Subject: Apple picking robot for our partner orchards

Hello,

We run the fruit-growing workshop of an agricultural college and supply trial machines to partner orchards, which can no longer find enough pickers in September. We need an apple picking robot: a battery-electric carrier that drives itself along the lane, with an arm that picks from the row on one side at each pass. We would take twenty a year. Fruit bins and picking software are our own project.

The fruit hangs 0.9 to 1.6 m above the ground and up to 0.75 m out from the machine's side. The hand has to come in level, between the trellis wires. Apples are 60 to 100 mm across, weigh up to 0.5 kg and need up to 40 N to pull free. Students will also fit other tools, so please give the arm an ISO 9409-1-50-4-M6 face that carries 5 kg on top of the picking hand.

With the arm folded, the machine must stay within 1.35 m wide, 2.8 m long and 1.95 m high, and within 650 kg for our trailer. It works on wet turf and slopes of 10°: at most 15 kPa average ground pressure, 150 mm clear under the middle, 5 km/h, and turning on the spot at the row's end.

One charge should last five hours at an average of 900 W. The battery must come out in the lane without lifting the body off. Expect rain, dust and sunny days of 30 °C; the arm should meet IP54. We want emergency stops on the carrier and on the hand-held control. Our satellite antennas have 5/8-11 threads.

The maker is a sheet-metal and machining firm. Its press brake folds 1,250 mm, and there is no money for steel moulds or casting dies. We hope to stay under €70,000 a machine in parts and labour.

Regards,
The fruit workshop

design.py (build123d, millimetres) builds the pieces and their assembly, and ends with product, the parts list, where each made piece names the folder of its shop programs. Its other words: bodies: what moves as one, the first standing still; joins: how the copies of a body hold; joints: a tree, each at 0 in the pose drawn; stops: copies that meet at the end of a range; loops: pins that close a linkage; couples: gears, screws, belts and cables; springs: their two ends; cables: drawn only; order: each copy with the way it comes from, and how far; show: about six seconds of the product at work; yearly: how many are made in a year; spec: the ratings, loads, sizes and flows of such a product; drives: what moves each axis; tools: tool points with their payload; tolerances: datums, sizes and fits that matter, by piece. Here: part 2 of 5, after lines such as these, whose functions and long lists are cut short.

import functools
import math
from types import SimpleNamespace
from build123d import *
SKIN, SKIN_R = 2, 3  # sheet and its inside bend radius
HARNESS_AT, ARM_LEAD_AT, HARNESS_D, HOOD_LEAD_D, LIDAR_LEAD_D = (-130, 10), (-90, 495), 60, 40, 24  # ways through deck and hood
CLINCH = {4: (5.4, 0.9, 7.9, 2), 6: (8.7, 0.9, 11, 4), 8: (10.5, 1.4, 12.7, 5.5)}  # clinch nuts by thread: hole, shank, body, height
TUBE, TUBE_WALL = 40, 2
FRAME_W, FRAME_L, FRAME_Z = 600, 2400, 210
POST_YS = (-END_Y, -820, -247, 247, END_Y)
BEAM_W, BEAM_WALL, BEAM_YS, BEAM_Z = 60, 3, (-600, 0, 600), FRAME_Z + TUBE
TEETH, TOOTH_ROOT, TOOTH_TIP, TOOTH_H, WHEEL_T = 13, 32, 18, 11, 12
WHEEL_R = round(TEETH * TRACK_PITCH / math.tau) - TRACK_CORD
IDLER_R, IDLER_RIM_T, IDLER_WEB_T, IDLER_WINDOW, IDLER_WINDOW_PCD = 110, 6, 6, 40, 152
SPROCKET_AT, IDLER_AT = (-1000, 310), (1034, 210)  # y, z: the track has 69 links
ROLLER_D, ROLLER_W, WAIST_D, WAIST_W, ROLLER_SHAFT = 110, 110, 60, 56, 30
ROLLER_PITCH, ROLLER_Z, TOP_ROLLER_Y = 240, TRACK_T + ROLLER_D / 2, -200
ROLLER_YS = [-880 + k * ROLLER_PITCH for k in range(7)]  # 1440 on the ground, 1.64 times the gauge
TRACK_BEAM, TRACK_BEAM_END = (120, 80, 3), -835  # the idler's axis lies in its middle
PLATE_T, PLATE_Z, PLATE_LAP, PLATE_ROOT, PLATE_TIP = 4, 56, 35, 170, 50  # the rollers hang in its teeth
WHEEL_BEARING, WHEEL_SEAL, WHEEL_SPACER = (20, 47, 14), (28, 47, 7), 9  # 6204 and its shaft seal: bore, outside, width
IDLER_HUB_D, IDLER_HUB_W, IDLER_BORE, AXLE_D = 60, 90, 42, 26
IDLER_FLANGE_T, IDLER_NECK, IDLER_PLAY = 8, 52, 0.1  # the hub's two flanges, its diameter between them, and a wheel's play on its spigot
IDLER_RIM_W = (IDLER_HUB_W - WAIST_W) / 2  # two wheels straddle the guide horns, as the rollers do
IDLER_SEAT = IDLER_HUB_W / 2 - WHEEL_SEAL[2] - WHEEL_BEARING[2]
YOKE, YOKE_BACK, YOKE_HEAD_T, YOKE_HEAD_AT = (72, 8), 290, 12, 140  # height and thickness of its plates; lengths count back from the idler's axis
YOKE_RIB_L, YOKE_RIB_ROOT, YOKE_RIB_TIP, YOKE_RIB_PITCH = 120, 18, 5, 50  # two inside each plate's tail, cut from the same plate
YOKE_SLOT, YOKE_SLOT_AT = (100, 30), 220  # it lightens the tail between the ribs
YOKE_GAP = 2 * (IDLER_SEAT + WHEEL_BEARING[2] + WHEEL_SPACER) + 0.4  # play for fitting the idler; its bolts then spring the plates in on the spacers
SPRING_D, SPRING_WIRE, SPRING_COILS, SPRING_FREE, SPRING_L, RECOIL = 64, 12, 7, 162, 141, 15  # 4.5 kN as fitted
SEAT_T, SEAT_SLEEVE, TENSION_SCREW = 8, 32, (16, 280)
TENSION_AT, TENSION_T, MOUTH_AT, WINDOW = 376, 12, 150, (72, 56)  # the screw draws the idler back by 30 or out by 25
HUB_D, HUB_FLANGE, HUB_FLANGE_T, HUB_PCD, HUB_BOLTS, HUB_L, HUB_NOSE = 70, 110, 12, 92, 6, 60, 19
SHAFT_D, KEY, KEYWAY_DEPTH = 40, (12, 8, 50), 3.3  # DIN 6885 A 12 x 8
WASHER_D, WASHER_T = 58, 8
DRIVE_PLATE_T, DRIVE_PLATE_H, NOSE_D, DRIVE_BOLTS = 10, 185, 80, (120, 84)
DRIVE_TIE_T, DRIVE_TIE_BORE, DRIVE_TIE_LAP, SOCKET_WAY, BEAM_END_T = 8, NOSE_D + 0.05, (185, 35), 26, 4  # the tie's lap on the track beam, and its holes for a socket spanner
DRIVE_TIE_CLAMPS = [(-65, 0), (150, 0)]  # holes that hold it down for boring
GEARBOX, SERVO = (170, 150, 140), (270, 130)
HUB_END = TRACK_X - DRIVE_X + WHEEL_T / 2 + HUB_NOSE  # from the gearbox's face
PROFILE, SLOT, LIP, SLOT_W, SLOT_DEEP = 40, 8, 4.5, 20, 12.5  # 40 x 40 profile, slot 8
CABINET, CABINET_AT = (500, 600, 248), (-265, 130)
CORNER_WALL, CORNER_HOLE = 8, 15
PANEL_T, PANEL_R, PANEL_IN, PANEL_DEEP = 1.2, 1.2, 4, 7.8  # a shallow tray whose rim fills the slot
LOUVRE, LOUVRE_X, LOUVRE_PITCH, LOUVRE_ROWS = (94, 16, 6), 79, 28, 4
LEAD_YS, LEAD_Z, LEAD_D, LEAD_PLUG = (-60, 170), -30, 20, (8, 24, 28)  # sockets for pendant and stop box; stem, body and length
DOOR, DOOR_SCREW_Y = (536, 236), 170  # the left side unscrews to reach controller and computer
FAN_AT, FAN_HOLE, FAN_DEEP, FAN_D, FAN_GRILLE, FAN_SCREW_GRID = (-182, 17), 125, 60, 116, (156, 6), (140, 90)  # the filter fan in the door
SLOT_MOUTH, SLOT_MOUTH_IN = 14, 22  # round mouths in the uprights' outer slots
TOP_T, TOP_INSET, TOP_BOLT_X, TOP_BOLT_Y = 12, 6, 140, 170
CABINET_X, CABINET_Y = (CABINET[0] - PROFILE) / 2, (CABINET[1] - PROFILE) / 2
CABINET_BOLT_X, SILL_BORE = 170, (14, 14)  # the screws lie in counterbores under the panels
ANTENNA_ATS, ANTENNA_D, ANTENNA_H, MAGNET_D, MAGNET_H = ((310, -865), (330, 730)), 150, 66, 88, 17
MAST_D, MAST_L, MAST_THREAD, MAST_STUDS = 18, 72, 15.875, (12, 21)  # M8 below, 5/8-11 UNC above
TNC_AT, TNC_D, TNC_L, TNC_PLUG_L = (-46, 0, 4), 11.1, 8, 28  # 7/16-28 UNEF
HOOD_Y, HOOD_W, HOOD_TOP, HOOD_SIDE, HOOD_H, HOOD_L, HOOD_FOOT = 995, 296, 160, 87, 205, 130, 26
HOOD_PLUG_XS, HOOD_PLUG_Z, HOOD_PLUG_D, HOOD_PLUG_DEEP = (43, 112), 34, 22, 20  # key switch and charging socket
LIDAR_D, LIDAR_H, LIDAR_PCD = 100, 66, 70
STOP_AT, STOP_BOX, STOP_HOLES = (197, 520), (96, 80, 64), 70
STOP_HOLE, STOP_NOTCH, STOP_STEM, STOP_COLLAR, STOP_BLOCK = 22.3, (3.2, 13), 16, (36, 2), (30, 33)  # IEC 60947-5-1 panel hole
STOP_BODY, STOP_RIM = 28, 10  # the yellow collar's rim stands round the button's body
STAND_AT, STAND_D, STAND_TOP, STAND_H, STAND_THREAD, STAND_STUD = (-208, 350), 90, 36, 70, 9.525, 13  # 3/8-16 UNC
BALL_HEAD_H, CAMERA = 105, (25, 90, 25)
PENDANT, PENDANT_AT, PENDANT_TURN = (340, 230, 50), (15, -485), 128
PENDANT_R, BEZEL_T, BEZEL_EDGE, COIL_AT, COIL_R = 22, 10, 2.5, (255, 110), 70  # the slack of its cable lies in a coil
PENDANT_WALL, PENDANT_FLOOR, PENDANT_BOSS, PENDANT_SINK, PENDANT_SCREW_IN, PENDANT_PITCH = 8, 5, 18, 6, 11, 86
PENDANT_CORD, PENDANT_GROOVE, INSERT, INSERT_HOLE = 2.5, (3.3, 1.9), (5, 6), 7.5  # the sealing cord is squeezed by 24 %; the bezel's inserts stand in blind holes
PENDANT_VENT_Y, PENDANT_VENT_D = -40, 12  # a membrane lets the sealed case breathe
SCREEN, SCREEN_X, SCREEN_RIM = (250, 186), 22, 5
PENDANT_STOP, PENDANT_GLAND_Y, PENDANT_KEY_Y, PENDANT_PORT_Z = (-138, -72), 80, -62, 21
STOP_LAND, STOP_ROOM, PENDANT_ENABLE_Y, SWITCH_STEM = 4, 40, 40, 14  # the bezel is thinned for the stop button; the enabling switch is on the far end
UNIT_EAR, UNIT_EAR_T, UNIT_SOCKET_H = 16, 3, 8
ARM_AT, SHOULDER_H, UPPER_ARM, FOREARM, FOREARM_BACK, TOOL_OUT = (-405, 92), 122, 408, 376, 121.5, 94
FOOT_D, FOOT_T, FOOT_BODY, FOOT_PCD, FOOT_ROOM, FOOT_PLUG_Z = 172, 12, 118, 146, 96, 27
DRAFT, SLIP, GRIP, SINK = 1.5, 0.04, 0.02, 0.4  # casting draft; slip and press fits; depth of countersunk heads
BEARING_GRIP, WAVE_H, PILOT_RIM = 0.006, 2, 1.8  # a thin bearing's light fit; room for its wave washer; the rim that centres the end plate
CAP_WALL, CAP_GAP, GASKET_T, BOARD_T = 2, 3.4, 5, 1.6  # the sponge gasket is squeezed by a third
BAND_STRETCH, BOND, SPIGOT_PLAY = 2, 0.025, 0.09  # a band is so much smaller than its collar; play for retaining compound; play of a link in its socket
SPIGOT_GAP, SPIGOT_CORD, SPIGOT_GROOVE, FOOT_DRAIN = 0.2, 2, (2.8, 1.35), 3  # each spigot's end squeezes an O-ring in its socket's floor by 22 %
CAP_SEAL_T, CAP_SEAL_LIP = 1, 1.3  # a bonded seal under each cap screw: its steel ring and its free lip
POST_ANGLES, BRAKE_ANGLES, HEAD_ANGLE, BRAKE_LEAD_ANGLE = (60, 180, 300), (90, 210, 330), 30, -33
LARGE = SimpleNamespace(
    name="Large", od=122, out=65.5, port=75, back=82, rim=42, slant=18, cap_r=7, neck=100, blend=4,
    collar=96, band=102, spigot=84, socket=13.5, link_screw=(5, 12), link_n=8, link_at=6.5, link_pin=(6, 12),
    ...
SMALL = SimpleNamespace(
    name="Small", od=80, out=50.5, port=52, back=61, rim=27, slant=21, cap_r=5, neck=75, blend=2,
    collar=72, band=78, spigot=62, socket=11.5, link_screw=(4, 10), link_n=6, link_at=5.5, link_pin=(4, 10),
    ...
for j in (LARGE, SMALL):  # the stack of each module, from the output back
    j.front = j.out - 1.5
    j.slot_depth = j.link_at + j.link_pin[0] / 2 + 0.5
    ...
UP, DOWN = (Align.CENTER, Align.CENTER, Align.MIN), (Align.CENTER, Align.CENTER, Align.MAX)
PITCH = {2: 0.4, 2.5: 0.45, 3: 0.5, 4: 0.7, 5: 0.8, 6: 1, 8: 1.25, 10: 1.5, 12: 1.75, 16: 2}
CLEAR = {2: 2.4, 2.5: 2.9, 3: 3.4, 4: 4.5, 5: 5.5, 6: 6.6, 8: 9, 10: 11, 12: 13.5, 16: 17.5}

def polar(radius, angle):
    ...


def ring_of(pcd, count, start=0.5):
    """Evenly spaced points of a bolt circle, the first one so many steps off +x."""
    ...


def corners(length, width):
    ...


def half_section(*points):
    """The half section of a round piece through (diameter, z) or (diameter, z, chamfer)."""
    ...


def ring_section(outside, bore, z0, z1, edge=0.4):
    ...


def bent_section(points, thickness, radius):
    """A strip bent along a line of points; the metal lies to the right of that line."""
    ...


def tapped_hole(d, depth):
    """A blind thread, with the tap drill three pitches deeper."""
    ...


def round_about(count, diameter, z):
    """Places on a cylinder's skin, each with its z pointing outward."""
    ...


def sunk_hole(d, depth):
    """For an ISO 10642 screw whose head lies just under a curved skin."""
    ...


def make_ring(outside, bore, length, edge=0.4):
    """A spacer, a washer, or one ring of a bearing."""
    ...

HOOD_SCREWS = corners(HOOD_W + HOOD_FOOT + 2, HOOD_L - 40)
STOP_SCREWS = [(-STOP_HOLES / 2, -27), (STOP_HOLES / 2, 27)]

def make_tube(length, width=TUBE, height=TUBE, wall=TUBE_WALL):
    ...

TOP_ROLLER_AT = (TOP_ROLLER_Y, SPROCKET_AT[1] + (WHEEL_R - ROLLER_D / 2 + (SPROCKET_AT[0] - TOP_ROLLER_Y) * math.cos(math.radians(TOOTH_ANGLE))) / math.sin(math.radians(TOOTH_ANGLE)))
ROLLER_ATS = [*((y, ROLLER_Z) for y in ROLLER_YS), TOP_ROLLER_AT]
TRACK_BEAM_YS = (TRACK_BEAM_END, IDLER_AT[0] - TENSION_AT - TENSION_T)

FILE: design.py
def make_track_plate():
    """It is welded to the side of the beam; between the rollers it stays 144 above the track."""
    under, (top_y, top_z), tip = BEAM_Z - TRACK_BEAM[1], TOP_ROLLER_AT, PLATE_TIP / 2
    top, near, far = under + PLATE_LAP, ROLLER_YS[0] - tip - 10, TRACK_BEAM_YS[1] - 10
    teeth = [point for y in ROLLER_YS for point in ((y - PLATE_ROOT / 2, under), (y - tip, PLATE_Z), (y + tip, PLATE_Z), (min(y + PLATE_ROOT / 2, far), under))]
    with BuildPart() as plate:
        with BuildSketch() as outline:
            Polygon((near, PLATE_Z), *teeth[2:], (far, top), (top_y + 70, top), (top_y + tip, top_z + tip), (top_y - tip, top_z + tip), (top_y - 70, top), (TRACK_BEAM_END, top), (near, ROLLER_Z + 30), align=None)
            fillet(outline.vertices(), 15)
            with Locations(*ROLLER_ATS):
                Circle(CLEAR[10] / 2, mode=Mode.SUBTRACT)
        extrude(amount=PLATE_T)
    return plate.part


def make_drive_plate():
    near, far, low, notch = POST_YS[0] - 5 - SPROCKET_AT[0], POST_YS[1] + 5 - SPROCKET_AT[0], FRAME_Z + 12 - SPROCKET_AT[1], TUBE - 6
    with BuildPart() as plate:
        with BuildSketch() as outline:
            Polygon((near + notch, low), (far, low), (far, low + DRIVE_PLATE_H), (near, low + DRIVE_PLATE_H), (near, low + notch), (near + notch, low + notch), align=None)
            fillet(outline.vertices(), 5)
            Circle(NOSE_D / 2 + 0.25, mode=Mode.SUBTRACT)
            with Locations(*corners(*DRIVE_BOLTS)):
                Circle(CLEAR[10] / 2, mode=Mode.SUBTRACT)
        extrude(amount=DRIVE_PLATE_T)
    return plate.part


def make_drive_tie(stock=0):
    """It carries the gearbox's greased nose close to the sprocket, and leads the track's pull into the track beam. It is welded on one mandrel with the drive plate."""
    (length, height, _), (lap, lap_h) = GEARBOX, DRIVE_TIE_LAP
    end, top = TRACK_BEAM_END - SPROCKET_AT[0], BEAM_Z - SPROCKET_AT[1]
    with BuildPart() as tie:
        with BuildSketch() as outline:
            Polygon((-length / 2, -height / 2), (end, top - lap_h), (end + lap, top - lap_h), (end + lap, top + 5), (length / 2, height / 2), (-length / 2, height / 2), align=None)
            fillet(outline.vertices(), 20)
            Circle(DRIVE_TIE_BORE / 2 - stock, mode=Mode.SUBTRACT)
            for d, places in ((SOCKET_WAY, corners(*DRIVE_BOLTS)), (DRIVE_TIE_T, DRIVE_TIE_CLAMPS)):
                with Locations(*places):
                    Circle(d / 2, mode=Mode.SUBTRACT)
        extrude(amount=DRIVE_TIE_T)
        if not stock:
            chamfer(tie.edges().filter_by(GeomType.CIRCLE).sort_by(SortBy.RADIUS)[-2:], 0.5)
    return tie.part


def make_beam_end():
    """It keeps the track beam square under the tie; its hole vents the beam."""
    width, height, wall = TRACK_BEAM
    with BuildPart() as plate:
        with BuildSketch():
            RectangleRounded(width - wall, height - wall, 1.5 * wall)
            with Locations((0, 3 * wall - height / 2 + 1)):
                Circle(4, mode=Mode.SUBTRACT)
        extrude(amount=BEAM_END_T)
    return plate.part


def make_tension_plate():
    """It closes the track beam, and carries the idler's guide."""
    with BuildPart() as plate:
        with BuildSketch():
            RectangleRounded(TRACK_BEAM[0] + 10, TRACK_BEAM[1] + 10, 10)
            Circle(TENSION_SCREW[0] / 2, mode=Mode.SUBTRACT)
        extrude(amount=TENSION_T)
    return plate.part


IDLER_GUIDE_L = TENSION_AT - MOUTH_AT


def guide_window():
    """On the outer side, for the spanners."""
    with BuildSketch(Plane.XZ.offset(TRACK_BEAM[0] / 2)) as window, Locations(((WINDOW[0] - IDLER_GUIDE_L) / 2 + 6, 0)):
        RectangleRounded(*WINDOW, 10)
    return window.sketch


def make_idler_guide():
    with BuildPart() as guide:
        add(make_tube(IDLER_GUIDE_L, *TRACK_BEAM))
        extrude(guide_window(), amount=-TRACK_BEAM[2], mode=Mode.SUBTRACT)
    return guide.part


def make_yoke_plate():
    height, thickness = YOKE
    with BuildPart() as plate:
        with BuildSketch() as outline:
            Rectangle(YOKE_BACK, height, align=(Align.MAX, Align.CENTER))
            chamfer(outline.vertices().group_by(Axis.X)[0], 3)
            Circle(height / 2)
            Circle(CLEAR[10] / 2, mode=Mode.SUBTRACT)
            with Locations((-YOKE_SLOT_AT, 0)):
                SlotOverall(*YOKE_SLOT, mode=Mode.SUBTRACT)
        extrude(amount=thickness)
    return plate.part


def make_yoke_head():
    with BuildPart() as head:
        with BuildSketch():
            Rectangle(YOKE_GAP, SPRING_D + 2)
            Circle(CLEAR[TENSION_SCREW[0]] / 2, mode=Mode.SUBTRACT)
        extrude(amount=YOKE_HEAD_T)
    return head.part


def make_yoke_rib():
    """It braces a plate's tail on the head, beside the spring: a side push on the idler levers that tail against the guide."""
    with BuildPart() as rib:
        with BuildSketch():
            Polygon((0, 0), (YOKE_RIB_L, 0), (YOKE_RIB_L, YOKE_RIB_TIP), (0, YOKE_RIB_ROOT), align=None)
        extrude(amount=YOKE[1])
    return rib.part


def make_recoil_spring():
    with BuildPart() as spring:
        Cylinder(SPRING_D / 2, SPRING_L, align=UP)
        Hole(SPRING_D / 2 - SPRING_WIRE)
    return spring.part


def make_spring_seat():
    """Its sleeve stops the yoke before the spring is solid."""
    bore, end = CLEAR[TENSION_SCREW[0]], SEAT_T + SPRING_L - RECOIL
    with BuildPart() as seat:
        revolve(half_section((bore, 0), (SPRING_D, 0, 0.5), (SPRING_D, SEAT_T, 0.5), (SEAT_SLEEVE, SEAT_T), (SEAT_SLEEVE, end, 1), (bore, end)), Axis.Z)
    return seat.part


def make_roller():
    end, waist, bore = ROLLER_W / 2, WAIST_W / 2, ROLLER_SHAFT + 0.1
    with BuildPart() as roller:
        revolve(half_section((bore, -end), (ROLLER_D, -end, 2), (ROLLER_D, -waist), (WAIST_D, -waist), (WAIST_D, waist), (ROLLER_D, waist), (ROLLER_D, end, 2), (bore, end)), Axis.Z)
    return roller.part


ROLLER_END = TRACK_BEAM[0] / 2 - 0.2


def make_roller_shaft():
    """With the collars of its two face seals."""
    end, collar = ROLLER_END, ROLLER_W / 2 + 0.1
    with BuildPart() as shaft:
        revolve(half_section((0, -end), (PLATE_TIP, -end, 1), (PLATE_TIP, -collar), (ROLLER_SHAFT, -collar), (ROLLER_SHAFT, collar), (PLATE_TIP, collar), (PLATE_TIP, end, 1), (0, end)), Axis.Z)
        with Locations(Plane.XY.offset(end), Plane.YX.offset(end)):
            Hole(5, 24)
    return shaft.part


def make_axle():
    end, d = YOKE_GAP / 2 - 0.5, WHEEL_BEARING[0]
    with BuildPart() as axle:
        revolve(half_section((0, -end), (d, -end, 0.6), (d, -IDLER_SEAT), (AXLE_D, -IDLER_SEAT), (AXLE_D, IDLER_SEAT), (d, IDLER_SEAT), (d, end, 0.6), (0, end)), Axis.Z)
        with Locations(Plane.XY.offset(end), Plane.YX.offset(end)):
            tapped_hole(10, 20)
    return axle.part


def make_wheel_spacer():
    return make_ring(WHEEL_SEAL[0], WHEEL_BEARING[0] + 0.1, WHEEL_SPACER)


def make_idler_hub():
    """Each flange carries a wheel, straight over its bearing."""
    end, face, spigot, seat = IDLER_HUB_W / 2, WAIST_W / 2, HUB_D - IDLER_PLAY, WHEEL_BEARING[1] - GRIP
    back, step = face - IDLER_FLANGE_T, face + IDLER_WEB_T
    with BuildPart() as hub:
        revolve(half_section((IDLER_NECK, 0), (IDLER_NECK, back), (HUB_FLANGE, back, 0.5), (HUB_FLANGE, face, 1), (spigot, face), (spigot, step, 1), (IDLER_HUB_D, step), (IDLER_HUB_D, end, 1),
                             (seat, end, 0.6), (seat, IDLER_SEAT), (IDLER_BORE, IDLER_SEAT), (IDLER_BORE, 0)), Axis.Z)
        mirror(about=Plane.XY)
        with Locations(*ring_of(HUB_PCD, HUB_BOLTS)):
            Hole(4)
    return hub.part


def make_sprocket_hub():
    face, d = -WHEEL_T / 2, HUB_D - 0.3
    end = HUB_NOSE - face
    with BuildPart() as hub:
        revolve(half_section((HUB_D, end - HUB_L, 1), (HUB_D, face - HUB_FLANGE_T), (HUB_FLANGE, face - HUB_FLANGE_T, 1), (HUB_FLANGE, face, 1), (d, face), (d, end, 1), (SHAFT_D, end, 1), (SHAFT_D, end - HUB_L, 1)), Axis.Z)
        Box(SHAFT_D / 2 + KEYWAY_DEPTH, KEY[0], 2 * HUB_L, align=(Align.MIN, Align.CENTER, Align.CENTER), mode=Mode.SUBTRACT)
        with Locations(*ring_of(HUB_PCD, HUB_BOLTS)):
            Hole(4)
    return hub.part


def make_sprocket():
    with BuildPart() as wheel:
        with BuildSketch():
            Circle(WHEEL_R)
            with PolarLocations(WHEEL_R, TEETH):
                Polygon((-2, -TOOTH_ROOT / 2 - 1), (TOOTH_H, -TOOTH_TIP / 2), (TOOTH_H, TOOTH_TIP / 2), (-2, TOOTH_ROOT / 2 + 1), align=None)
            for d, places in ((HUB_D + 0.2, [(0, 0)]), (CLEAR[8], ring_of(HUB_PCD, HUB_BOLTS)), (60, ring_of(184, HUB_BOLTS, 0))):
                with Locations(*places):
                    Circle(d / 2, mode=Mode.SUBTRACT)
        extrude(amount=WHEEL_T / 2, both=True)
    return wheel.part


IDLER_WINDOWS = ring_of(IDLER_WINDOW_PCD, HUB_BOLTS, 0)


def make_idler():
    """One of a pair. Its rim runs on the track's roller path, its flat back guides the horns, and mud leaves by its windows."""
    tread, inside = 2 * IDLER_R, 2 * (IDLER_R - IDLER_RIM_T)
    with BuildPart() as wheel:
        revolve(half_section((HUB_D, 0, 0.6), (tread, 0, 1.5), (tread, IDLER_RIM_W, 1.5), (inside, IDLER_RIM_W, 0.5), (inside, IDLER_WEB_T, 2), (HUB_D, IDLER_WEB_T, 0.5)), Axis.Z)
        with Locations(*ring_of(HUB_PCD, HUB_BOLTS)):
            Hole(CLEAR[8] / 2)
        with Locations(*IDLER_WINDOWS):
            Hole(IDLER_WINDOW / 2)
    return wheel.part


def make_hub_washer():
    return make_ring(WASHER_D, CLEAR[12], WASHER_T, 0.5)


def make_gearbox():
    with BuildPart() as gearbox:
        Box(*GEARBOX, align=DOWN)
        fillet(gearbox.edges().filter_by(Axis.Z), 22)
        with Locations(*((0, side * GEARBOX[1] / 2, z) for side in (-1, 1) for z in range(-115, -24, 18))):
            Box(110, 12, 9, mode=Mode.SUBTRACT)  # cooling ribs
        revolve(half_section((0, 0), (NOSE_D, 0), (NOSE_D, HUB_END - HUB_L - 5, 3), (0, HUB_END - HUB_L - 5)), Axis.Z)
        with Locations((0, 0, -100)):
            Cylinder(25.05, HUB_END + 100, align=UP, mode=Mode.SUBTRACT)
        with Locations(*corners(*DRIVE_BOLTS)):
            Hole(5, 20)
    return gearbox.part


SERVO_PLUGS = [Vector(GEARBOX[0] / 2 + SERVO[0] - back, 0, -GEARBOX[2] / 2) for back in (110, 30)]


def make_track_motor():
    length, size = SERVO
    with BuildPart() as motor:
        with BuildSketch(Plane.YZ.offset(GEARBOX[0] / 2)), Locations((0, -GEARBOX[2] / 2)):
            RectangleRounded(size, size, 14)
        extrude(amount=length - 55)
        with Locations(Plane((GEARBOX[0] / 2, 0, -GEARBOX[2] / 2), z_dir=(1, 0, 0))):
            Cylinder(size / 2 - 5, length, align=UP)  # brake and encoder
        with Locations(*SERVO_PLUGS):
            Box(30, size + 24, 30)
    return motor.part


def make_key():
    with BuildPart() as key:
        with BuildSketch(Plane.YZ.offset(SHAFT_D / 2 - 5)), Locations((0, HUB_END - HUB_L / 2)):
            SlotOverall(KEY[2], KEY[0], rotation=90)
        extrude(amount=KEY[1])
    return key.part


def make_gearbox_shaft():
    with BuildPart() as shaft:
        revolve(half_section((0, -100), (50, -100), (50, HUB_END - HUB_L), (SHAFT_D - GRIP, HUB_END - HUB_L), (SHAFT_D - GRIP, HUB_END - 1, 1), (0, HUB_END - 1)), Axis.Z)
        add(make_key(), mode=Mode.SUBTRACT)
        with Locations((0, 0, HUB_END - 1)):
            Hole(6, 28)
    return shaft.part


# ======== Cabinet

def profile_outline():
    edge = PROFILE / 2
    slot = [(SLOT / 2, edge), (SLOT / 2, edge - LIP), (SLOT_W / 2, edge - LIP), (SLOT_W / 2, edge - LIP - 2.5), (SLOT_W / 2 - 5.5, edge - SLOT_DEEP)]
    side = [(edge - 0.6, edge - 0.6), (edge - 2, edge), *slot, *((-x, y) for x, y in slot[::-1]), (2 - edge, edge)]
    return [p for turned in zip(*(((x, y), (-y, x), (-x, -y), (y, -x)) for x, y in side)) for p in turned]


PROFILE_CORE = ring_of(8 - PITCH[8], 24)
PROFILE_LENGTHS = [size - 2 * PROFILE for size in CABINET]


def make_profile(length):
    with BuildPart() as profile:
        with BuildSketch():
            Polygon(*profile_outline(), align=None)
            Circle((8 - PITCH[8]) / 2, mode=Mode.SUBTRACT)
        extrude(amount=length / 2, both=True)
        with Locations(Plane.XY.offset(length / 2), Plane.YX.offset(length / 2)):
            Hole(4, 16)
    return profile.part


SILL_SCREWS = [Plane((0, PROFILE / 2, side * CABINET_BOLT_X), z_dir=(0, 1, 0)).location for side in (-1, 1)]


def make_sill_profile():
    with BuildPart() as sill:
        add(make_profile(PROFILE_LENGTHS[0]))
        with Locations(*SILL_SCREWS):
            CounterBoreHole(CLEAR[8] / 2, SILL_BORE[0] / 2, SILL_BORE[1], PROFILE)
    return sill.part


SLOT_MOUTHS = [Plane((0, -PROFILE / 2, side * (PROFILE_LENGTHS[2] / 2 - SLOT_MOUTH_IN)), z_dir=(0, -1, 0)).location for side in (-1, 1)]


def make_upright_profile():
    """Near each end a round mouth lets nuts into its outer slot."""
    with BuildPart() as upright:
        add(make_profile(PROFILE_LENGTHS[2]))
        with Locations(*SLOT_MOUTHS):
            Hole(SLOT_MOUTH / 2, LIP + 1)
    return upright.part


CORNER_WAYS = [Plane(origin=(0, 0, 0), z_dir=way).location for way in ((-1, 0, 0), (0, -1, 0), (0, 0, -1))]


def make_corner():
    """Three profiles meet its +x, +y and +z faces; their screws go in through the faces opposite."""
    with BuildPart() as corner:
        Box(PROFILE, PROFILE, PROFILE)
        chamfer(corner.edges(), 1)
        with Locations(*CORNER_WAYS), Locations((0, 0, PROFILE / 2)):
            CounterBoreHole(CLEAR[8] / 2, CORNER_HOLE / 2, PROFILE - CORNER_WALL)
    return corner.part


def make_corner_plug():
    with BuildPart() as plug:
        revolve(half_section((0, 1), (CORNER_HOLE + 3, 1, 0.6), (CORNER_HOLE + 3, 0), (CORNER_HOLE + 0.4, 0), (CORNER_HOLE + 0.4, -6, 0.5), (CORNER_HOLE - 3, -6), (CORNER_HOLE - 3, 0), (0, 0)), Axis.Z)
    return plug.part


def make_slot_nut():
    with BuildPart() as nut:
        with BuildSketch(Plane.YZ):
            Polygon((3.9, 1.2), (-3.9, 1.2), (-3.9, 0), (-6.75, 0), (-6.75, -4), (-4.4, -6.4), (4.4, -6.4), (6.75, -4), (6.75, 0), (3.9, 0), align=None)
        extrude(amount=11, both=True)
        Hole(4)
    return nut.part


def panel_size(opening):
    return opening + 2 * PANEL_IN, PROFILE_LENGTHS[2] + 2 * PANEL_IN


def cabinet_panel(opening):
    """The outer face lies on z = 0. The corners are notched for the corner cubes."""
    length, height = panel_size(opening)
    notch = PANEL_IN + 0.3
    with BuildPart() as panel:
        for plane, across, along in ((Plane.YZ, height, length), (Plane.XZ, length, height)):
            line = [(-across / 2, -PANEL_DEEP), (-across / 2, 0), (across / 2, 0), (across / 2, -PANEL_DEEP)]
            extrude(plane * bent_section(line, PANEL_T, PANEL_R), amount=along / 2 - notch, both=True)
    return panel.part


LOUVRE_ATS = [(x, (k - (LOUVRE_ROWS - 1) / 2) * LOUVRE_PITCH) for x in (-LOUVRE_X, LOUVRE_X) for k in range(LOUVRE_ROWS)]


def make_louvred_panel():
    length, width, height = LOUVRE
    with BuildPart() as hood:
        with BuildSketch(Plane.YZ):
            Polygon((-width / 2, 0), (width / 2, 0), (-width / 2, height), align=None)
        extrude(amount=length / 2, both=True)
        with BuildSketch(Plane.XZ):
            Polygon((-length / 2, 0), (length / 2, 0), (length / 2 - height, height), (height - length / 2, height), align=None)
        extrude(amount=width, both=True, mode=Mode.INTERSECT)
    with BuildPart() as panel:
        add(cabinet_panel(PROFILE_LENGTHS[0]))
        with Locations(*LOUVRE_ATS):
            add(hood.part)
            with Locations((0, 0, -PANEL_T)):
                add(hood.part, mode=Mode.SUBTRACT)
    return panel.part


DOOR_SCREWS = corners(2 * DOOR_SCREW_Y, CABINET[2] - PROFILE)
FAN_SCREWS = corners(*FAN_SCREW_GRID)


def make_cabinet_door():
    with BuildPart() as door:
        with BuildSketch():
            RectangleRounded(*DOOR, 10)
            with Locations(*DOOR_SCREWS):
                Circle(CLEAR[8] / 2, mode=Mode.SUBTRACT)
            with Locations(FAN_AT):
                RectangleRounded(FAN_HOLE, FAN_HOLE, 2, mode=Mode.SUBTRACT)
                with Locations(*FAN_SCREWS):
                    Circle(CLINCH[4][0] / 2, mode=Mode.SUBTRACT)
        extrude(amount=SKIN)
    return door.part


def make_filter_fan():
    """It blows in over the computer, and the air leaves by the louvres."""
    (grille, thickness), middle = FAN_GRILLE, 14 - FAN_DEEP
    with BuildPart() as fan:
        with BuildSketch():
            RectangleRounded(FAN_HOLE - 1, FAN_HOLE - 1, 4)
            Circle(FAN_D / 2, mode=Mode.SUBTRACT)
        extrude(amount=-FAN_DEEP)
        with BuildSketch():
            RectangleRounded(grille, grille, 6)
            with GridLocations(0, 14, 1, 8):
                Rectangle(FAN_D + 2, 10, mode=Mode.SUBTRACT)
            with Locations(*FAN_SCREWS):
                Circle(CLEAR[4] / 2, mode=Mode.SUBTRACT)
        extrude(amount=thickness)
        with Locations((0, 0, -FAN_DEEP)):
            Cylinder(0.2 * FAN_D, 25, align=UP)  # motor
            with PolarLocations(FAN_D / 4 + 1, 4):
                Box(FAN_D / 2, 6, 3, align=UP)  # struts
        with Locations((0, 0, middle)), PolarLocations(0.32 * FAN_D, 7):
            Box(0.3 * FAN_D, 24, 1.5, rotation=(35, 0, 0))  # blades
    return fan.part


def make_right_panel():
    with BuildPart() as panel:
        add(cabinet_panel(PROFILE_LENGTHS[1]))
        with Locations(*((y, LEAD_Z) for y in LEAD_YS)):
            Hole(LEAD_D / 2 + 0.25)
    return panel.part


def on_top(x, y):
    return x - CABINET_AT[0], y - CABINET_AT[1]


TOP_BOLTS = corners(2 * CABINET_X, 2 * TOP_BOLT_Y) + corners(2 * TOP_BOLT_X, 2 * CABINET_Y)
FOOT_BOLTS, FOOT_DOWELS = ring_of(FOOT_PCD, 4), ring_of(FOOT_PCD, 2)


def make_top_plate():
    with BuildPart() as plate:
        with BuildSketch():
            RectangleRounded(CABINET[0] - 2 * TOP_INSET, CABINET[1] - 2 * TOP_INSET, 8)
        extrude(amount=-TOP_T)
        with Locations(*TOP_BOLTS):
            CounterSinkHole(CLEAR[8] / 2, 1.12 * 8, counter_sink_angle=90)
        with Locations(on_top(*STAND_AT)):
            Hole(CLEAR[8] / 2)
        with Locations(on_top(*ARM_AT)):
            with Locations(*FOOT_BOLTS):
                Hole(4)
            with Locations(*FOOT_DOWELS):
                Hole(3 - GRIP / 2)
    return plate.part


# ======== On the deck

def make_antenna():
    with BuildPart() as antenna:
        with BuildSketch(Plane.XZ):
            with BuildLine():
                Polyline((0, ANTENNA_H), (0, 0), (19, 0), (42, 24), (ANTENNA_D / 2 - 3, 33), (ANTENNA_D / 2, 37), (ANTENNA_D / 2, 41))
                TangentArc((0, ANTENNA_H), (ANTENNA_D / 2, 41), tangent=(1, 0))
            make_face()
        revolve(axis=Axis.Z)
        with Locations(TNC_AT):
            Cylinder(7, 26, align=UP)
            Cylinder(TNC_D / 2, TNC_L, align=DOWN)
        Cylinder(MAST_THREAD / 2, MAST_STUDS[1] + 1, align=UP, mode=Mode.SUBTRACT)
    return antenna.part


def make_antenna_plug():
    with BuildPart() as plug:
        revolve(half_section((TNC_D, -1), (16, -1, 0.5), (16, -16), (8, -TNC_PLUG_L), (0, -TNC_PLUG_L), (0, -TNC_L), (TNC_D, -TNC_L)), Axis.Z)
    return plug.part


def make_magnet_foot():
    with BuildPart() as foot:
        revolve(half_section((0, 0), (MAGNET_D, 0, 1), (MAGNET_D, 8.5, 2), (12, 8.5), (12, MAGNET_H), (8, MAGNET_H), (8, 4), (0, 4)), Axis.Z)
    return foot.part


def make_antenna_mast():
    low, high = MAST_STUDS
    with BuildPart() as mast:
        revolve(half_section((0, -low), (8, -low, 0.8), (8, -2.5), (6.2, -2.5), (6.2, 0), (MAST_D, 0), (MAST_D, MAST_L), (12.8, MAST_L), (12.8, MAST_L + 4.5),
                             (MAST_THREAD, MAST_L + 4.5), (MAST_THREAD, MAST_L + high, 1.5), (0, MAST_L + high)), Axis.Z)
    return mast.part


HOOD_LINE = [(-HOOD_W / 2, 0), (-HOOD_W / 2, HOOD_SIDE), (-HOOD_TOP / 2, HOOD_H), (HOOD_TOP / 2, HOOD_H), (HOOD_W / 2, HOOD_SIDE), (HOOD_W / 2, 0)]
LIDAR_SCREWS = ring_of(LIDAR_PCD, 3, 0.25)
HOOD_STOP = Plane(((HOOD_TOP + HOOD_W) / 4, 0, (HOOD_H + HOOD_SIDE) / 2), x_dir=(0, 1, 0), z_dir=(HOOD_H - HOOD_SIDE, 0, (HOOD_W - HOOD_TOP) / 2))


def stop_hole():
    """Its notch keeps the button from turning."""
    with BuildSketch() as hole:
        Circle(STOP_HOLE / 2)
        Rectangle(STOP_NOTCH[1], STOP_NOTCH[0], align=(Align.MIN, Align.CENTER))
    return hole.sketch


def make_hood():
    line = [(-HOOD_W / 2 - HOOD_FOOT, SKIN), (-HOOD_W / 2, SKIN), *HOOD_LINE[1:-1], (HOOD_W / 2, SKIN), (HOOD_W / 2 + HOOD_FOOT, SKIN)]
    with BuildPart() as hood:
        extrude(Plane.XZ * bent_section(line, SKIN, SKIN_R), amount=HOOD_L / 2, both=True)
        for d, places in ((CLEAR[6], HOOD_SCREWS), (CLEAR[4], LIDAR_SCREWS), (LIDAR_LEAD_D, [(0, 0)])):
            with Locations(*places):
                Hole(d / 2)
        extrude(HOOD_STOP * stop_hole(), amount=-SKIN, mode=Mode.SUBTRACT)
    return hood.part


def make_hood_face(plug_xs):
    """It stands on the deck. The one toward the cabinet has the holes for key switch and charging socket; the far one has none."""
    with BuildPart() as face:
        with BuildSketch() as outline:
            Polygon(*((x, z or -SKIN - 0.1) for x, z in HOOD_LINE[::-1]), align=None)
            offset(amount=-SKIN - 0.1, kind=Kind.INTERSECTION)
            fillet(outline.vertices().filter_by(lambda v: v.Y > 1), SKIN_R + 1)
            for x in plug_xs:
                with Locations((x, HOOD_PLUG_Z)):
                    Circle(HOOD_PLUG_D / 2 + 0.25, mode=Mode.SUBTRACT)
        extrude(amount=SKIN)
    return face.part


def make_lidar_base():
    with BuildPart() as base:
        revolve(half_section((0, -12), (14, -12), (14, 0), (LIDAR_D, 0, 1), (LIDAR_D, 16), (0, 16)), Axis.Z)
        with Locations(*LIDAR_SCREWS):
            Cylinder(2, 9, align=UP, mode=Mode.SUBTRACT)
    return base.part


def make_lidar_window():
    with BuildPart() as window:
        revolve(half_section((0, 16), (LIDAR_D - 1, 16), (LIDAR_D - 1, LIDAR_H - 16), (0, LIDAR_H - 16)), Axis.Z)
    return window.part


def make_lidar_lid():
    with BuildPart() as lid:
        revolve(half_section((0, LIDAR_H - 16), (LIDAR_D, LIDAR_H - 16), (LIDAR_D, LIDAR_H, 4), (0, LIDAR_H)), Axis.Z)
    return lid.part


def make_stop_box(lid):
    low, high = (STOP_BOX[2] - 22, STOP_BOX[2]) if lid else (0, STOP_BOX[2] - 22)
    with BuildPart() as box:
        with BuildSketch(Plane.XY.offset(low)):
            RectangleRounded(*STOP_BOX[:2], 10)
        extrude(amount=high - low)
        if lid:
            chamfer(box.edges().group_by(Axis.Z)[-1], 3)
        else:
            with Locations(Plane.XZ.offset(STOP_BOX[1] / 2) * Pos(0, 20)):
                Cylinder(11, 22, align=UP)  # gland
        with Locations(*((x, y, STOP_BOX[2]) for x, y in STOP_SCREWS)):
            CounterBoreHole(CLEAR[5] / 2, 5.5, STOP_BOX[2] - UNIT_EAR_T, STOP_BOX[2])
    return box.part


def make_stop_button(stem):
    with BuildPart() as button:
        revolve(half_section((0, -stem), *([(22, -stem), (22, 0)] if stem else []), (STOP_BODY, 0), (STOP_BODY, 10), (22, 10), (22, 13), (36, 13, 1), (36, 21, 3), (0, 23)), Axis.Z)
        if stem:
            Box(STOP_NOTCH[1] - 0.8, STOP_NOTCH[0] - 1.2, STOP_COLLAR[1] + SKIN - 0.2, align=(Align.MIN, Align.CENTER, Align.MAX))
    return button.part


def make_stop_collar():
    with BuildPart() as collar:
        Cylinder(STOP_COLLAR[0] / 2, STOP_RIM, align=UP)
        with Locations((0, 0, STOP_RIM)):
            Hole(STOP_BODY / 2 + 2, STOP_RIM - STOP_COLLAR[1])
        extrude(stop_hole(), amount=STOP_COLLAR[1], mode=Mode.SUBTRACT)
    return collar.part


def make_stop_contacts():
    """The block with its ring nut, which clamps the panel on z = 0."""
    width, depth = STOP_BLOCK
    with BuildPart() as block:
        Cylinder(width / 2 - 0.5, depth, align=DOWN)
        with Locations((0, 0, -depth)):
            Box(width, width, depth - 8, align=UP)
        Hole(11, STOP_STEM - 3)
    return block.part


def make_camera_stand():
    with BuildPart() as stand:
        revolve(half_section((0, 0), (STAND_D, 0, 0.5), (STAND_D, 8), (STAND_TOP, STAND_H), (7.2, STAND_H), (7.2, STAND_H + 3), (STAND_THREAD, STAND_H + 3), (STAND_THREAD, STAND_H + STAND_STUD, 1), (0, STAND_H + STAND_STUD)), Axis.Z)
        with Locations(Plane.YX):
            tapped_hole(8, 17)
    return stand.part


def make_ball_head():
    with BuildPart() as head:
        revolve(half_section((STAND_THREAD, 0), (52, 0, 2), (52, 50), (46, 50), (46, 74), (18, 78), (14, 94), (38, 96), (38, BALL_HEAD_H), (6.35, BALL_HEAD_H), (6.35, BALL_HEAD_H + 5), (0, BALL_HEAD_H + 5), (0, 14), (STAND_THREAD, 14)), Axis.Z)
        with Locations(Plane.XZ * Pos(0, 26)):
            Cylinder(9, 44, align=UP)  # clamp knob
    return head.part


def make_ball_head_ring():
    with BuildPart() as ring:
        revolve(half_section((46, 50), (58, 50, 2), (58, 70, 2), (46, 70)), Axis.Z)
        with Locations(Plane((-30, 0, 60), z_dir=(-0.75, 0, -0.66))):
            Sphere(6)
            Cylinder(4, 88, align=UP)  # pan lever
        Hole(23)
    return ring.part

def make_camera():
    with BuildPart() as camera:
        with BuildSketch(Plane.YZ), Locations((0, CAMERA[2] / 2)):
            RectangleRounded(CAMERA[1], CAMERA[2], 10)
        extrude(amount=CAMERA[0] / 2, both=True)
        with Locations(*(Plane((-CAMERA[0] / 2, y, CAMERA[2] / 2), z_dir=(-1, 0, 0)) for y in (-32, -17, 4, 33))):
            Hole(4.5, 1.5)  # lenses and projector
        Cylinder(6.35 / 2, 6, align=UP, mode=Mode.SUBTRACT)  # 1/4-20 UNC
    return camera.part


SHELL_H = PENDANT[2] - BEZEL_T
PENDANT_SCREWS = [*(((k - 1.5) * PENDANT_PITCH, side * (PENDANT[1] / 2 - PENDANT_SCREW_IN)) for side in (-1, 1) for k in range(4)), *((end * (PENDANT[0] / 2 - PENDANT_SCREW_IN), 0) for end in (-1, 1))]
*PENDANT_PORTS, PENDANT_VENT = (Plane((end * PENDANT[0] / 2, y, PENDANT_PORT_Z), z_dir=(end, 0, 0)).location for end, y in ((-1, PENDANT_GLAND_Y), (-1, PENDANT_KEY_Y), (1, PENDANT_ENABLE_Y), (1, PENDANT_VENT_Y)))


def pendant_room():
    """Its wall goes round the screws' bosses."""
    with BuildSketch() as room:
        RectangleRounded(PENDANT[0] - 2 * PENDANT_WALL, PENDANT[1] - 2 * PENDANT_WALL, PENDANT_R - PENDANT_WALL)
        with Locations(*PENDANT_SCREWS):
            Circle(PENDANT_BOSS / 2, mode=Mode.SUBTRACT)
        fillet([v for v in room.edges().filter_by(GeomType.LINE).vertices() if min(math.dist((v.X, v.Y), at) for at in PENDANT_SCREWS) < PENDANT_BOSS / 2 + 0.1], 7)
    return room.sketch


def pendant_seal_line():
    """The middle of the cord's groove; the screws lie outside it."""
    return pendant_room().wire().offset_2d(PENDANT_GROOVE[0], Kind.INTERSECTION)


def make_pendant_seal():
    line = pendant_seal_line()
    with BuildPart() as seal:
        with BuildSketch(Plane(line @ 0, x_dir=(0, 0, 1), z_dir=line % 0)):
            Circle(PENDANT_CORD / 2)
        sweep(path=line)
    return seal.part


def make_pendant_shell():
    (length, width, _), room, line = PENDANT, pendant_room(), pendant_seal_line()
    with BuildPart() as shell:
        with BuildSketch():
            RectangleRounded(length, width, PENDANT_R)
            for flutes in (GridLocations(56, width + 16, 5, 2), GridLocations(length + 16, 36, 2, 2)):
                with flutes:
                    Circle(9.5, mode=Mode.SUBTRACT)  # grip flutes
        extrude(amount=SHELL_H)
        extrude(Pos(0, 0, PENDANT_FLOOR) * room, amount=SHELL_H, mode=Mode.SUBTRACT)
        groove = Face(line.offset_2d(PENDANT_GROOVE[0] / 2), [line.offset_2d(-PENDANT_GROOVE[0] / 2)])
        extrude(Pos(0, 0, SHELL_H) * groove, amount=PENDANT_GROOVE[1], dir=(0, 0, -1), mode=Mode.SUBTRACT)
        with Locations(Plane.YX), Locations(*((y, x) for x, y in PENDANT_SCREWS)):
            CounterBoreHole(CLEAR[4] / 2, 4, PENDANT_SINK)
        with Locations(*PENDANT_PORTS):
            Hole(10, PENDANT_WALL + 1)
        with Locations(PENDANT_VENT):
            Hole(PENDANT_VENT_D / 2, PENDANT_WALL + 1)
    return shell.part


def make_pendant_bezel():
    with BuildPart() as bezel:
        with BuildSketch():
            RectangleRounded(*PENDANT[:2], PENDANT_R)
            with Locations((SCREEN_X, 0)):
                RectangleRounded(SCREEN[0] - 2 * SCREEN_RIM, SCREEN[1] - 2 * SCREEN_RIM, 7, mode=Mode.SUBTRACT)
            with Locations(PENDANT_STOP):
                Circle(STOP_HOLE / 2, mode=Mode.SUBTRACT)
                SlotOverall(2 * STOP_NOTCH[1] + 0.6, STOP_NOTCH[0], mode=Mode.SUBTRACT)  # a notch on each side, round from the cutter
        extrude(amount=BEZEL_T)
        chamfer(bezel.faces().sort_by(Axis.Z)[-1].outer_wire().edges(), BEZEL_EDGE)
        with Locations(PENDANT_STOP):
            Cylinder(STOP_ROOM / 2, BEZEL_T - STOP_LAND, align=UP, mode=Mode.SUBTRACT)
        with BuildSketch(Plane.XY.offset(BEZEL_T)), Locations((SCREEN_X, 0)):
            RectangleRounded(SCREEN[0] + 0.6, SCREEN[1] + 0.6, 7)
        extrude(amount=-3, mode=Mode.SUBTRACT)
        with Locations(*PENDANT_SCREWS):
            Cylinder(INSERT[0] / 2, INSERT_HOLE, align=UP, mode=Mode.SUBTRACT)
    return bezel.part


def make_touch_panel():
    with BuildPart() as panel:
        with BuildSketch(Plane.XY.offset(BEZEL_T - 3)):
            RectangleRounded(*SCREEN, 7)
        extrude(amount=2.5)
        with BuildSketch(Plane.XY.offset(BEZEL_T - 3)):
            RectangleRounded(SCREEN[0] - 2 * SCREEN_RIM - 2, SCREEN[1] - 2 * SCREEN_RIM - 2, 7)
        extrude(amount=-28)
    return panel.part


# ======== Joint modules: j is LARGE or SMALL

def port_of(j):
    """The mouth of the side port, with z pointing into it."""
    return Plane((j.port, 0, 0), x_dir=(0, 0, 1), z_dir=(-1, 0, 0)).location


def socket_section(j):
    """The bore that takes a spigot: it starts on z = 0 and runs toward +z."""
    return half_section((0, 0), (j.spigot + 1, 0), (j.spigot, 0.5), (j.spigot, j.socket), (0, j.socket))


def seal_groove(j):
    """For the O-ring in a socket's floor: the seam, the pin's slot and the screws' seats all lie outside it."""
    (width, depth), middle = SPIGOT_GROOVE, j.o_ring + SPIGOT_CORD
    return Solid.revolve(half_section((middle - width, j.socket), (middle + width, j.socket), (middle + width, j.socket + depth), (middle - width, j.socket + depth)), 360, Axis.Z)


def link_places(j):
    return round_about(j.link_n, j.collar, j.link_at)


def spigot_threads(j, shoulder):
    return round_about(j.link_n, j.spigot, shoulder + j.link_at)


def spigot_pin(j, shoulder):
    """Between two screws a radial pin stands in each spigot: it clocks the joint and takes its torque."""
    return Plane((j.spigot / 2, 0, shoulder + j.link_at), x_dir=(0, 0, 1), z_dir=(1, 0, 0)).location


def pin_slot(j):
    """The slot for that pin, in the mouth of a socket."""
    inner, outer = j.spigot / 2 - 4, j.collar / 2 + 1
    with BuildSketch() as slot, Locations(((inner + outer) / 2, 0)):
        SlotCenterToCenter(outer - inner, j.link_pin[0] + GRIP)
    return slot.sketch


def behind_rim(j, gap=0.0):
    """All that lies behind the slanted seam of housing and cap; the seam is drafted from y = 0."""
    normal = Vector(math.sin(math.radians(j.slant)), 0, math.cos(math.radians(j.slant)))
    lift = j.od * math.tan(math.radians(DRAFT))
    with BuildPart() as behind:
        with BuildSketch(Plane(Vector(0, 0, -j.rim) - normal * gap, x_dir=(0, 1, 0), z_dir=Vector(0, 1, 0).cross(normal))):
            Polygon((-j.od, -j.od), (j.od, -j.od), (j.od, lift), (0, 0), (-j.od, lift), align=None)
        extrude(amount=j.od, both=True)
    return behind.part


@functools.cache
def tee(size, stock=0):
    """The cast outside of a housing, with so much stock on its three ends."""
    j = {"Large": LARGE, "Small": SMALL}[size]
    with BuildPart() as body:
        with Locations((0, 0, j.front + stock)):
            Cylinder(j.od / 2, j.front + stock + j.back, align=DOWN, rotation=(0, 0, 180))
        with Locations(Plane((0, 0, 0), x_dir=(0, 0, 1), z_dir=(1, 0, 0))):
            Cylinder(j.neck / 2, j.port + stock, align=UP)
        fillet([e for e in body.edges() if e.geom_type not in (GeomType.LINE, GeomType.CIRCLE)], j.blend)
    rear = behind_rim(j)
    with BuildPart() as skin:
        add(body.part)
        add(rear, mode=Mode.SUBTRACT)
        with Locations((0, 0, j.bulkhead - stock)):
            Cylinder(j.chamber / 2, -j.bulkhead, align=UP, rotation=(0, 0, 180))
    return skin.part


def post_places(j):
    return [polar(j.post_pcd / 2, angle) for angle in POST_ANGLES]


def cable_way(j):
    """The slot in the floor of the side port, inside the O-ring."""
    low, high = j.way_ends
    with BuildSketch(Plane.YZ.offset(j.way_x)) as way, Locations((0, (low + high) / 2)):
        SlotOverall(high - low, j.way_w, rotation=90)
    return way.sketch


def lead_notch(j):
    """The notch in the bulkhead for the motor's lead: width, depth, and the radii of its two ends."""
    width = 2 * j.lead + 1.2
    return width, j.stack_end - j.bulkhead - 0.5, j.stator / 2 - 2, (j.chamber - width) / 2 - 0.2


def make_housing(j):
    skin = tee(j.name)
    with BuildPart() as housing:
        add(skin)
        lip = j.front - j.seal[2]
        revolve(half_section((0, j.front), (j.seal[1] + 1, j.front), (j.seal[1], j.front - 0.5), (j.seal[1], lip), (j.flange + 1, lip), (j.flange + 1, j.seat), (j.body + 1, j.seat), (j.body, j.seat - 0.5),
                             (j.body, j.stack_at), (j.stator + 0.05, j.stack_at),
                             (j.stator + 0.05, j.bulkhead + 0.5), (j.stator + 1.05, j.bulkhead), (j.chamber + 0.4, j.bulkhead), (j.chamber + 0.4, -j.back), (0, -j.back)), Axis.Z, mode=Mode.SUBTRACT)
        with Locations(*((x, y, j.seat) for x, y in ring_of(j.flange_pcd, j.gear_n))):
            tapped_hole(j.gear_screw[0], j.gear_screw[1] - j.flange_t + 1.5)
        with Locations(*(Plane((x, y, j.bulkhead), z_dir=(0, 0, -1)) for x, y in post_places(j))):
            tapped_hole(j.post, 2.5 * j.post)
        width, depth, inner, outer = lead_notch(j)
        with BuildSketch(Plane.XY.offset(j.bulkhead)), Locations(polar((inner + outer) / 2, j.lead_angle)):
            SlotCenterToCenter(outer - inner, width, rotation=j.lead_angle)
        extrude(amount=depth, mode=Mode.SUBTRACT)
        add(port_of(j) * Solid.revolve(socket_section(j), 360, Axis.Z), mode=Mode.SUBTRACT)
        add(port_of(j) * Solid.revolve(half_section((j.collar, 0), (j.od, 0), (j.od, j.socket), (j.collar, j.socket)), 360, Axis.Z), mode=Mode.SUBTRACT)
        add(port_of(j) * seal_groove(j), mode=Mode.SUBTRACT)
        extrude(cable_way(j), amount=j.port - j.way_x - j.socket, mode=Mode.SUBTRACT)
        with Locations(port_of(j)), Locations(*link_places(j)):
            sunk_hole(j.link_screw[0], (j.collar - j.spigot) / 2 + 1)
        extrude(port_of(j) * pin_slot(j), amount=j.slot_depth, mode=Mode.SUBTRACT)
    return housing.part


def make_cap(j):
    rear, seat = behind_rim(j, CAP_GAP), j.cap_seal[2] / 2 + 0.2
    with BuildPart() as cap:
        revolve(Plane.XZ * bent_section([(0, CAP_WALL - j.back), (j.od / 2 - CAP_WALL, CAP_WALL - j.back), (j.od / 2 - CAP_WALL, 0)], CAP_WALL, j.cap_r - CAP_WALL), Axis.Z)
        add(rear, mode=Mode.INTERSECT)
        with Locations(*((x, y, j.boss_z) for x, y in post_places(j))):
            Cylinder(seat + CAP_WALL, j.boss_z + j.back - 1.5, align=DOWN)
        with Locations(*(Plane((x, y, -j.back), z_dir=(0, 0, -1)) for x, y in post_places(j))):
            CounterBoreHole(CLEAR[j.post] / 2 + 0.1, seat, j.back + j.boss_z - j.cap_floor, j.back + j.boss_z)
    return cap.part


def make_cap_seal_ring(j):
    return make_ring(j.cap_seal[2], j.cap_seal[1], CAP_SEAL_T, 0.05)


def make_cap_seal_lip(j):
    """At its free thickness."""
    return make_ring(j.cap_seal[1], j.cap_seal[0], CAP_SEAL_LIP, 0.1)


def make_gasket(j):
    """At its free thickness, in the middle of the gap between housing and cap."""
    front, rear = (behind_rim(j, (CAP_GAP + side * GASKET_T) / 2) for side in (-1, 1))
    with BuildPart() as gasket:
        with BuildSketch(Plane.XY.offset(-j.back)):
            Circle(j.od / 2 - 0.2)
            Circle(j.chamber / 2 + 0.4, mode=Mode.SUBTRACT)
        extrude(amount=j.back)
        add(front, mode=Mode.INTERSECT)
        add(rear, mode=Mode.SUBTRACT)
    return gasket.part


def make_band(j):
    """At its free size; it is stretched over the collar."""
    with BuildPart() as band:
        Cylinder(j.band / 2, j.socket - 0.5, align=UP)
        Hole((j.collar - BAND_STRETCH) / 2)
    return band.part


def make_output_flange(j):
    floor, end, skirt = j.face + j.floor, j.out + j.spigot_l, j.face - j.pilot + 0.5
    with BuildPart() as flange:
        revolve(half_section((j.tube_bearing[0], j.face, 0.4), (j.out_d + GRIP, j.face), (j.out_d + GRIP, skirt, 0.4), (j.seal[0], skirt, 0.5), (j.seal[0], j.out, 0.6), (j.spigot - SPIGOT_PLAY, j.out),
                             (j.spigot - SPIGOT_PLAY, end, 0.8), (j.cup, end, 0.5), (j.cup, floor), (j.tube_bearing[0], floor, 0.4)), Axis.Z)
        with Locations(*((x, y, floor) for x, y in ring_of(j.out_pcd, j.gear_n))):
            Hole(CLEAR[j.out_screw[0]] / 2, j.floor)
        with Locations(*spigot_threads(j, j.out)):
            Hole(j.link_screw[0] / 2, (j.spigot - j.cup) / 2 + 1)
        with Locations(spigot_pin(j, j.out)):
            Hole((j.link_pin[0] - GRIP) / 2, (j.spigot - j.cup) / 2 + 1)
    return flange.part


def make_centre_tube(j):
    (outside, bore), seat, width = j.tube, j.tube_bearing[0] - BOND, j.tube_bearing[2]
    with BuildPart() as tube:
        revolve(half_section((bore, j.tube_end), (seat, j.tube_end, 0.3), (seat, j.shaft_end + width), (outside, j.shaft_end + width), (outside, j.face), (seat, j.face),
                             (seat, j.face + j.floor, 0.3), (bore, j.face + j.floor)), Axis.Z)
    return tube.part


def make_rotor_shaft(j):
    nose, collar, seat, web = j.in_z + 4, j.stack_end - 2, j.bearing[0] + BEARING_GRIP, j.in_z - j.web
    abutment, hub, step = 0.7 * j.bearing[0] + 0.3 * j.bearing[1], j.bearing[0] - 0.5, j.shaft_end + j.tube_bearing[2]
    shoulder, room = j.bearing_z + j.bearing[2], j.tube_bearing[1] - BEARING_GRIP
    with BuildPart() as shaft:
        revolve(half_section((j.in_d + GRIP, nose, 0.4), (j.rotor_bore - 0.03, nose, 0.5), (j.rotor_bore - 0.03, collar), (j.rotor_bore + 6, collar), (j.rotor_bore + 6, j.bulkhead + 2), (abutment, j.bulkhead + 2),
                             (abutment, shoulder), (seat, shoulder), (seat, j.plate_z + 0.5), (hub, j.plate_z), (hub, j.brake_z - 0.5), (j.ring_bore - 0.03, j.brake_z - 0.5), (j.ring_bore - 0.03, j.shaft_end, 0.3),
                             (room, j.shaft_end, 0.3), (room, step), (j.shaft_bore, step), (j.shaft_bore, web), (j.bore, web), (j.bore, j.in_z), (j.in_d + GRIP, j.in_z)), Axis.Z)
        with Locations(*((0, side * (j.flats / 2 + 5), j.plate_z) for side in (-1, 1))):
            Box(seat, 10, j.plate_z - j.shaft_end, align=DOWN, mode=Mode.SUBTRACT)  # flats for the brake disc
        with Locations(*((x, y, j.in_z) for x, y in ring_of(j.in_pcd, 4))):
            Hole(CLEAR[j.in_screw[0]] / 2, j.web)
    return shaft.part


def brake_places(j):
    return [polar(j.brake_pcd / 2, angle) for angle in BRAKE_ANGLES]


def make_end_plate(j):
    """The reducer locates the rotor; the bearing slides in this plate, against a wave washer. Only a rim stands beside the windings."""
    pilot, seat, rim = j.bulkhead + 1.3, j.bearing[1] + GRIP, j.stator - 2 * PILOT_RIM
    with BuildPart() as plate:
        revolve(half_section((seat, j.bulkhead, 0.3), (rim, j.bulkhead), (rim, pilot), (j.stator + 0.02, pilot, 0.4), (j.stator + 0.02, j.bulkhead), (j.chamber - 1, j.bulkhead), (j.chamber - 1, j.plate_z, 0.4), (seat, j.plate_z)), Axis.Z)
        with Locations((j.stator / 2 + 0.5, 0, j.bulkhead)):
            Box(j.od, j.od, j.od, align=(Align.MIN, Align.CENTER, Align.CENTER), mode=Mode.SUBTRACT)  # the cables pass here
        with Locations(*post_places(j)):
            Hole(CLEAR[j.post] / 2)
        with Locations(*brake_places(j)):
            Hole(j.brake_screw[0] / 2)
    return plate.part


def make_driver_board(j):
    """Its five keyed sockets lie flat on z = 0, the side under the cap, with their mouths toward +x; the leads come up past the flat."""
    with BuildPart() as board:
        with BuildSketch():
            Circle(j.board / 2)
            Circle(j.board_hole / 2, mode=Mode.SUBTRACT)
            with Locations(*post_places(j)):
                Circle(j.post / 2 + 0.1, mode=Mode.SUBTRACT)
            with Locations((j.board_flat, 0)):
                Rectangle(j.board, j.board, align=(Align.MIN, Align.CENTER), mode=Mode.SUBTRACT)
        extrude(amount=BOARD_T)
    return board.part


def make_reducer_case(j):
    low, high, race = j.seat - j.depth, j.face - j.pilot, j.flange_pcd - 3 * j.gear_screw[0]
    with BuildPart() as case:
        revolve(half_section((j.bore + 6.1, low), (j.body - GRIP, low, 0.8), (j.body - GRIP, j.seat), (j.flange, j.seat, 0.5), (j.flange, j.seat + j.flange_t), (race, j.seat + j.flange_t), (race, high, 0.8),
                             (j.out_d + 0.1, high), (j.out_d + 0.1, j.seat + 2), (j.bore + 6.1, j.seat + 2)), Axis.Z)
        with Locations(*ring_of(j.flange_pcd, j.gear_n)):
            Hole(j.gear_screw[0] / 2 + 0.25)
    return case.part


def make_reducer_output(j):
    with BuildPart() as output:  # it turns on the unit's crossed rollers
        revolve(ring_section(j.out_d, j.bore + 6.1, j.seat + 2.1, j.face, 0.5), Axis.Z)
        with Locations(*((x, y, j.face) for x, y in ring_of(j.out_pcd, j.gear_n))):
            Hole(j.out_screw[0] / 2, 2 * j.out_screw[0])
    return output.part


def make_wave_generator(j):
    shoulder = j.seat - j.depth - 0.1
    with BuildPart() as shaft:
        revolve(half_section((j.bore, j.in_z), (j.in_d, j.in_z, 0.5), (j.in_d, shoulder), (j.bore + 6, shoulder), (j.bore + 6, j.face - 1), (j.bore, j.face - 1)), Axis.Z)
        with Locations(*((x, y, j.in_z) for x, y in ring_of(j.in_pcd, 4))):
            Cylinder(j.in_screw[0] / 2, 5.5, align=UP, mode=Mode.SUBTRACT)
    return shaft.part


def make_stator(j):
    with BuildPart() as stator:
        revolve(ring_section(j.stator, j.gap_d, j.stack_end, j.stack_at), Axis.Z)
        with Locations((0, 0, j.stack_at)), PolarLocations(j.gap_d / 2, 18):
            Box(2.4, 1.2, j.stack, align=DOWN, mode=Mode.SUBTRACT)
    return stator.part


def make_windings(j):
    with BuildPart() as windings:
        for low in (j.stack_at, j.stack_end - j.winding):
            revolve(ring_section(j.stator - 7, j.gap_d + 2.6, low, low + j.winding, 1.2), Axis.Z)
    return windings.part


def make_rotor(j):
    with BuildPart() as rotor:
        revolve(ring_section(j.gap_d - 1.2, j.rotor_bore, j.stack_end - 2, j.stack_at + 2, 0.5), Axis.Z)
        with Locations((0, 0, j.stack_at + 2)), PolarLocations(j.gap_d / 2 - 0.6, 20):
            Box(4, 0.5, j.stack + 4, align=DOWN, mode=Mode.SUBTRACT)
    return rotor.part


def head_places(j):
    return [polar((j.ring[0] + j.brake[0]) / 4 + 1, HEAD_ANGLE + turn) for turn in (-14, 14)]


def make_brake(j):
    disc, bore = j.brake_pcd - 6, j.bearing[0] + 2
    with BuildPart() as brake:
        revolve(half_section((bore, j.brake_z), (j.brake[0], j.brake_z, 0.5), (j.brake[0], j.plate_z), (bore, j.plate_z), (bore, j.plate_z - 1.5), (disc + 1, j.plate_z - 1.5), (disc + 1, j.plate_z - 4.3), (bore, j.plate_z - 4.3)), Axis.Z)
        with Locations(*brake_places(j)):
            Hole(CLEAR[j.brake_screw[0]] / 2)
        with Locations(*((x, y, j.brake_z) for x, y in head_places(j))):
            Cylinder(1, 5, align=UP, mode=Mode.SUBTRACT)
    return brake.part


def make_brake_disc(j):
    with BuildPart() as disc:
        with BuildSketch(Plane.XY.offset(j.plate_z - 1.65)):
            Circle(j.brake_pcd / 2 - 3)
            with BuildSketch(mode=Mode.SUBTRACT):
                Circle(j.bearing[0] / 2 - 0.2)
                Rectangle(j.od, j.flats + 0.06, mode=Mode.INTERSECT)
        extrude(amount=-2.5)
    return disc.part
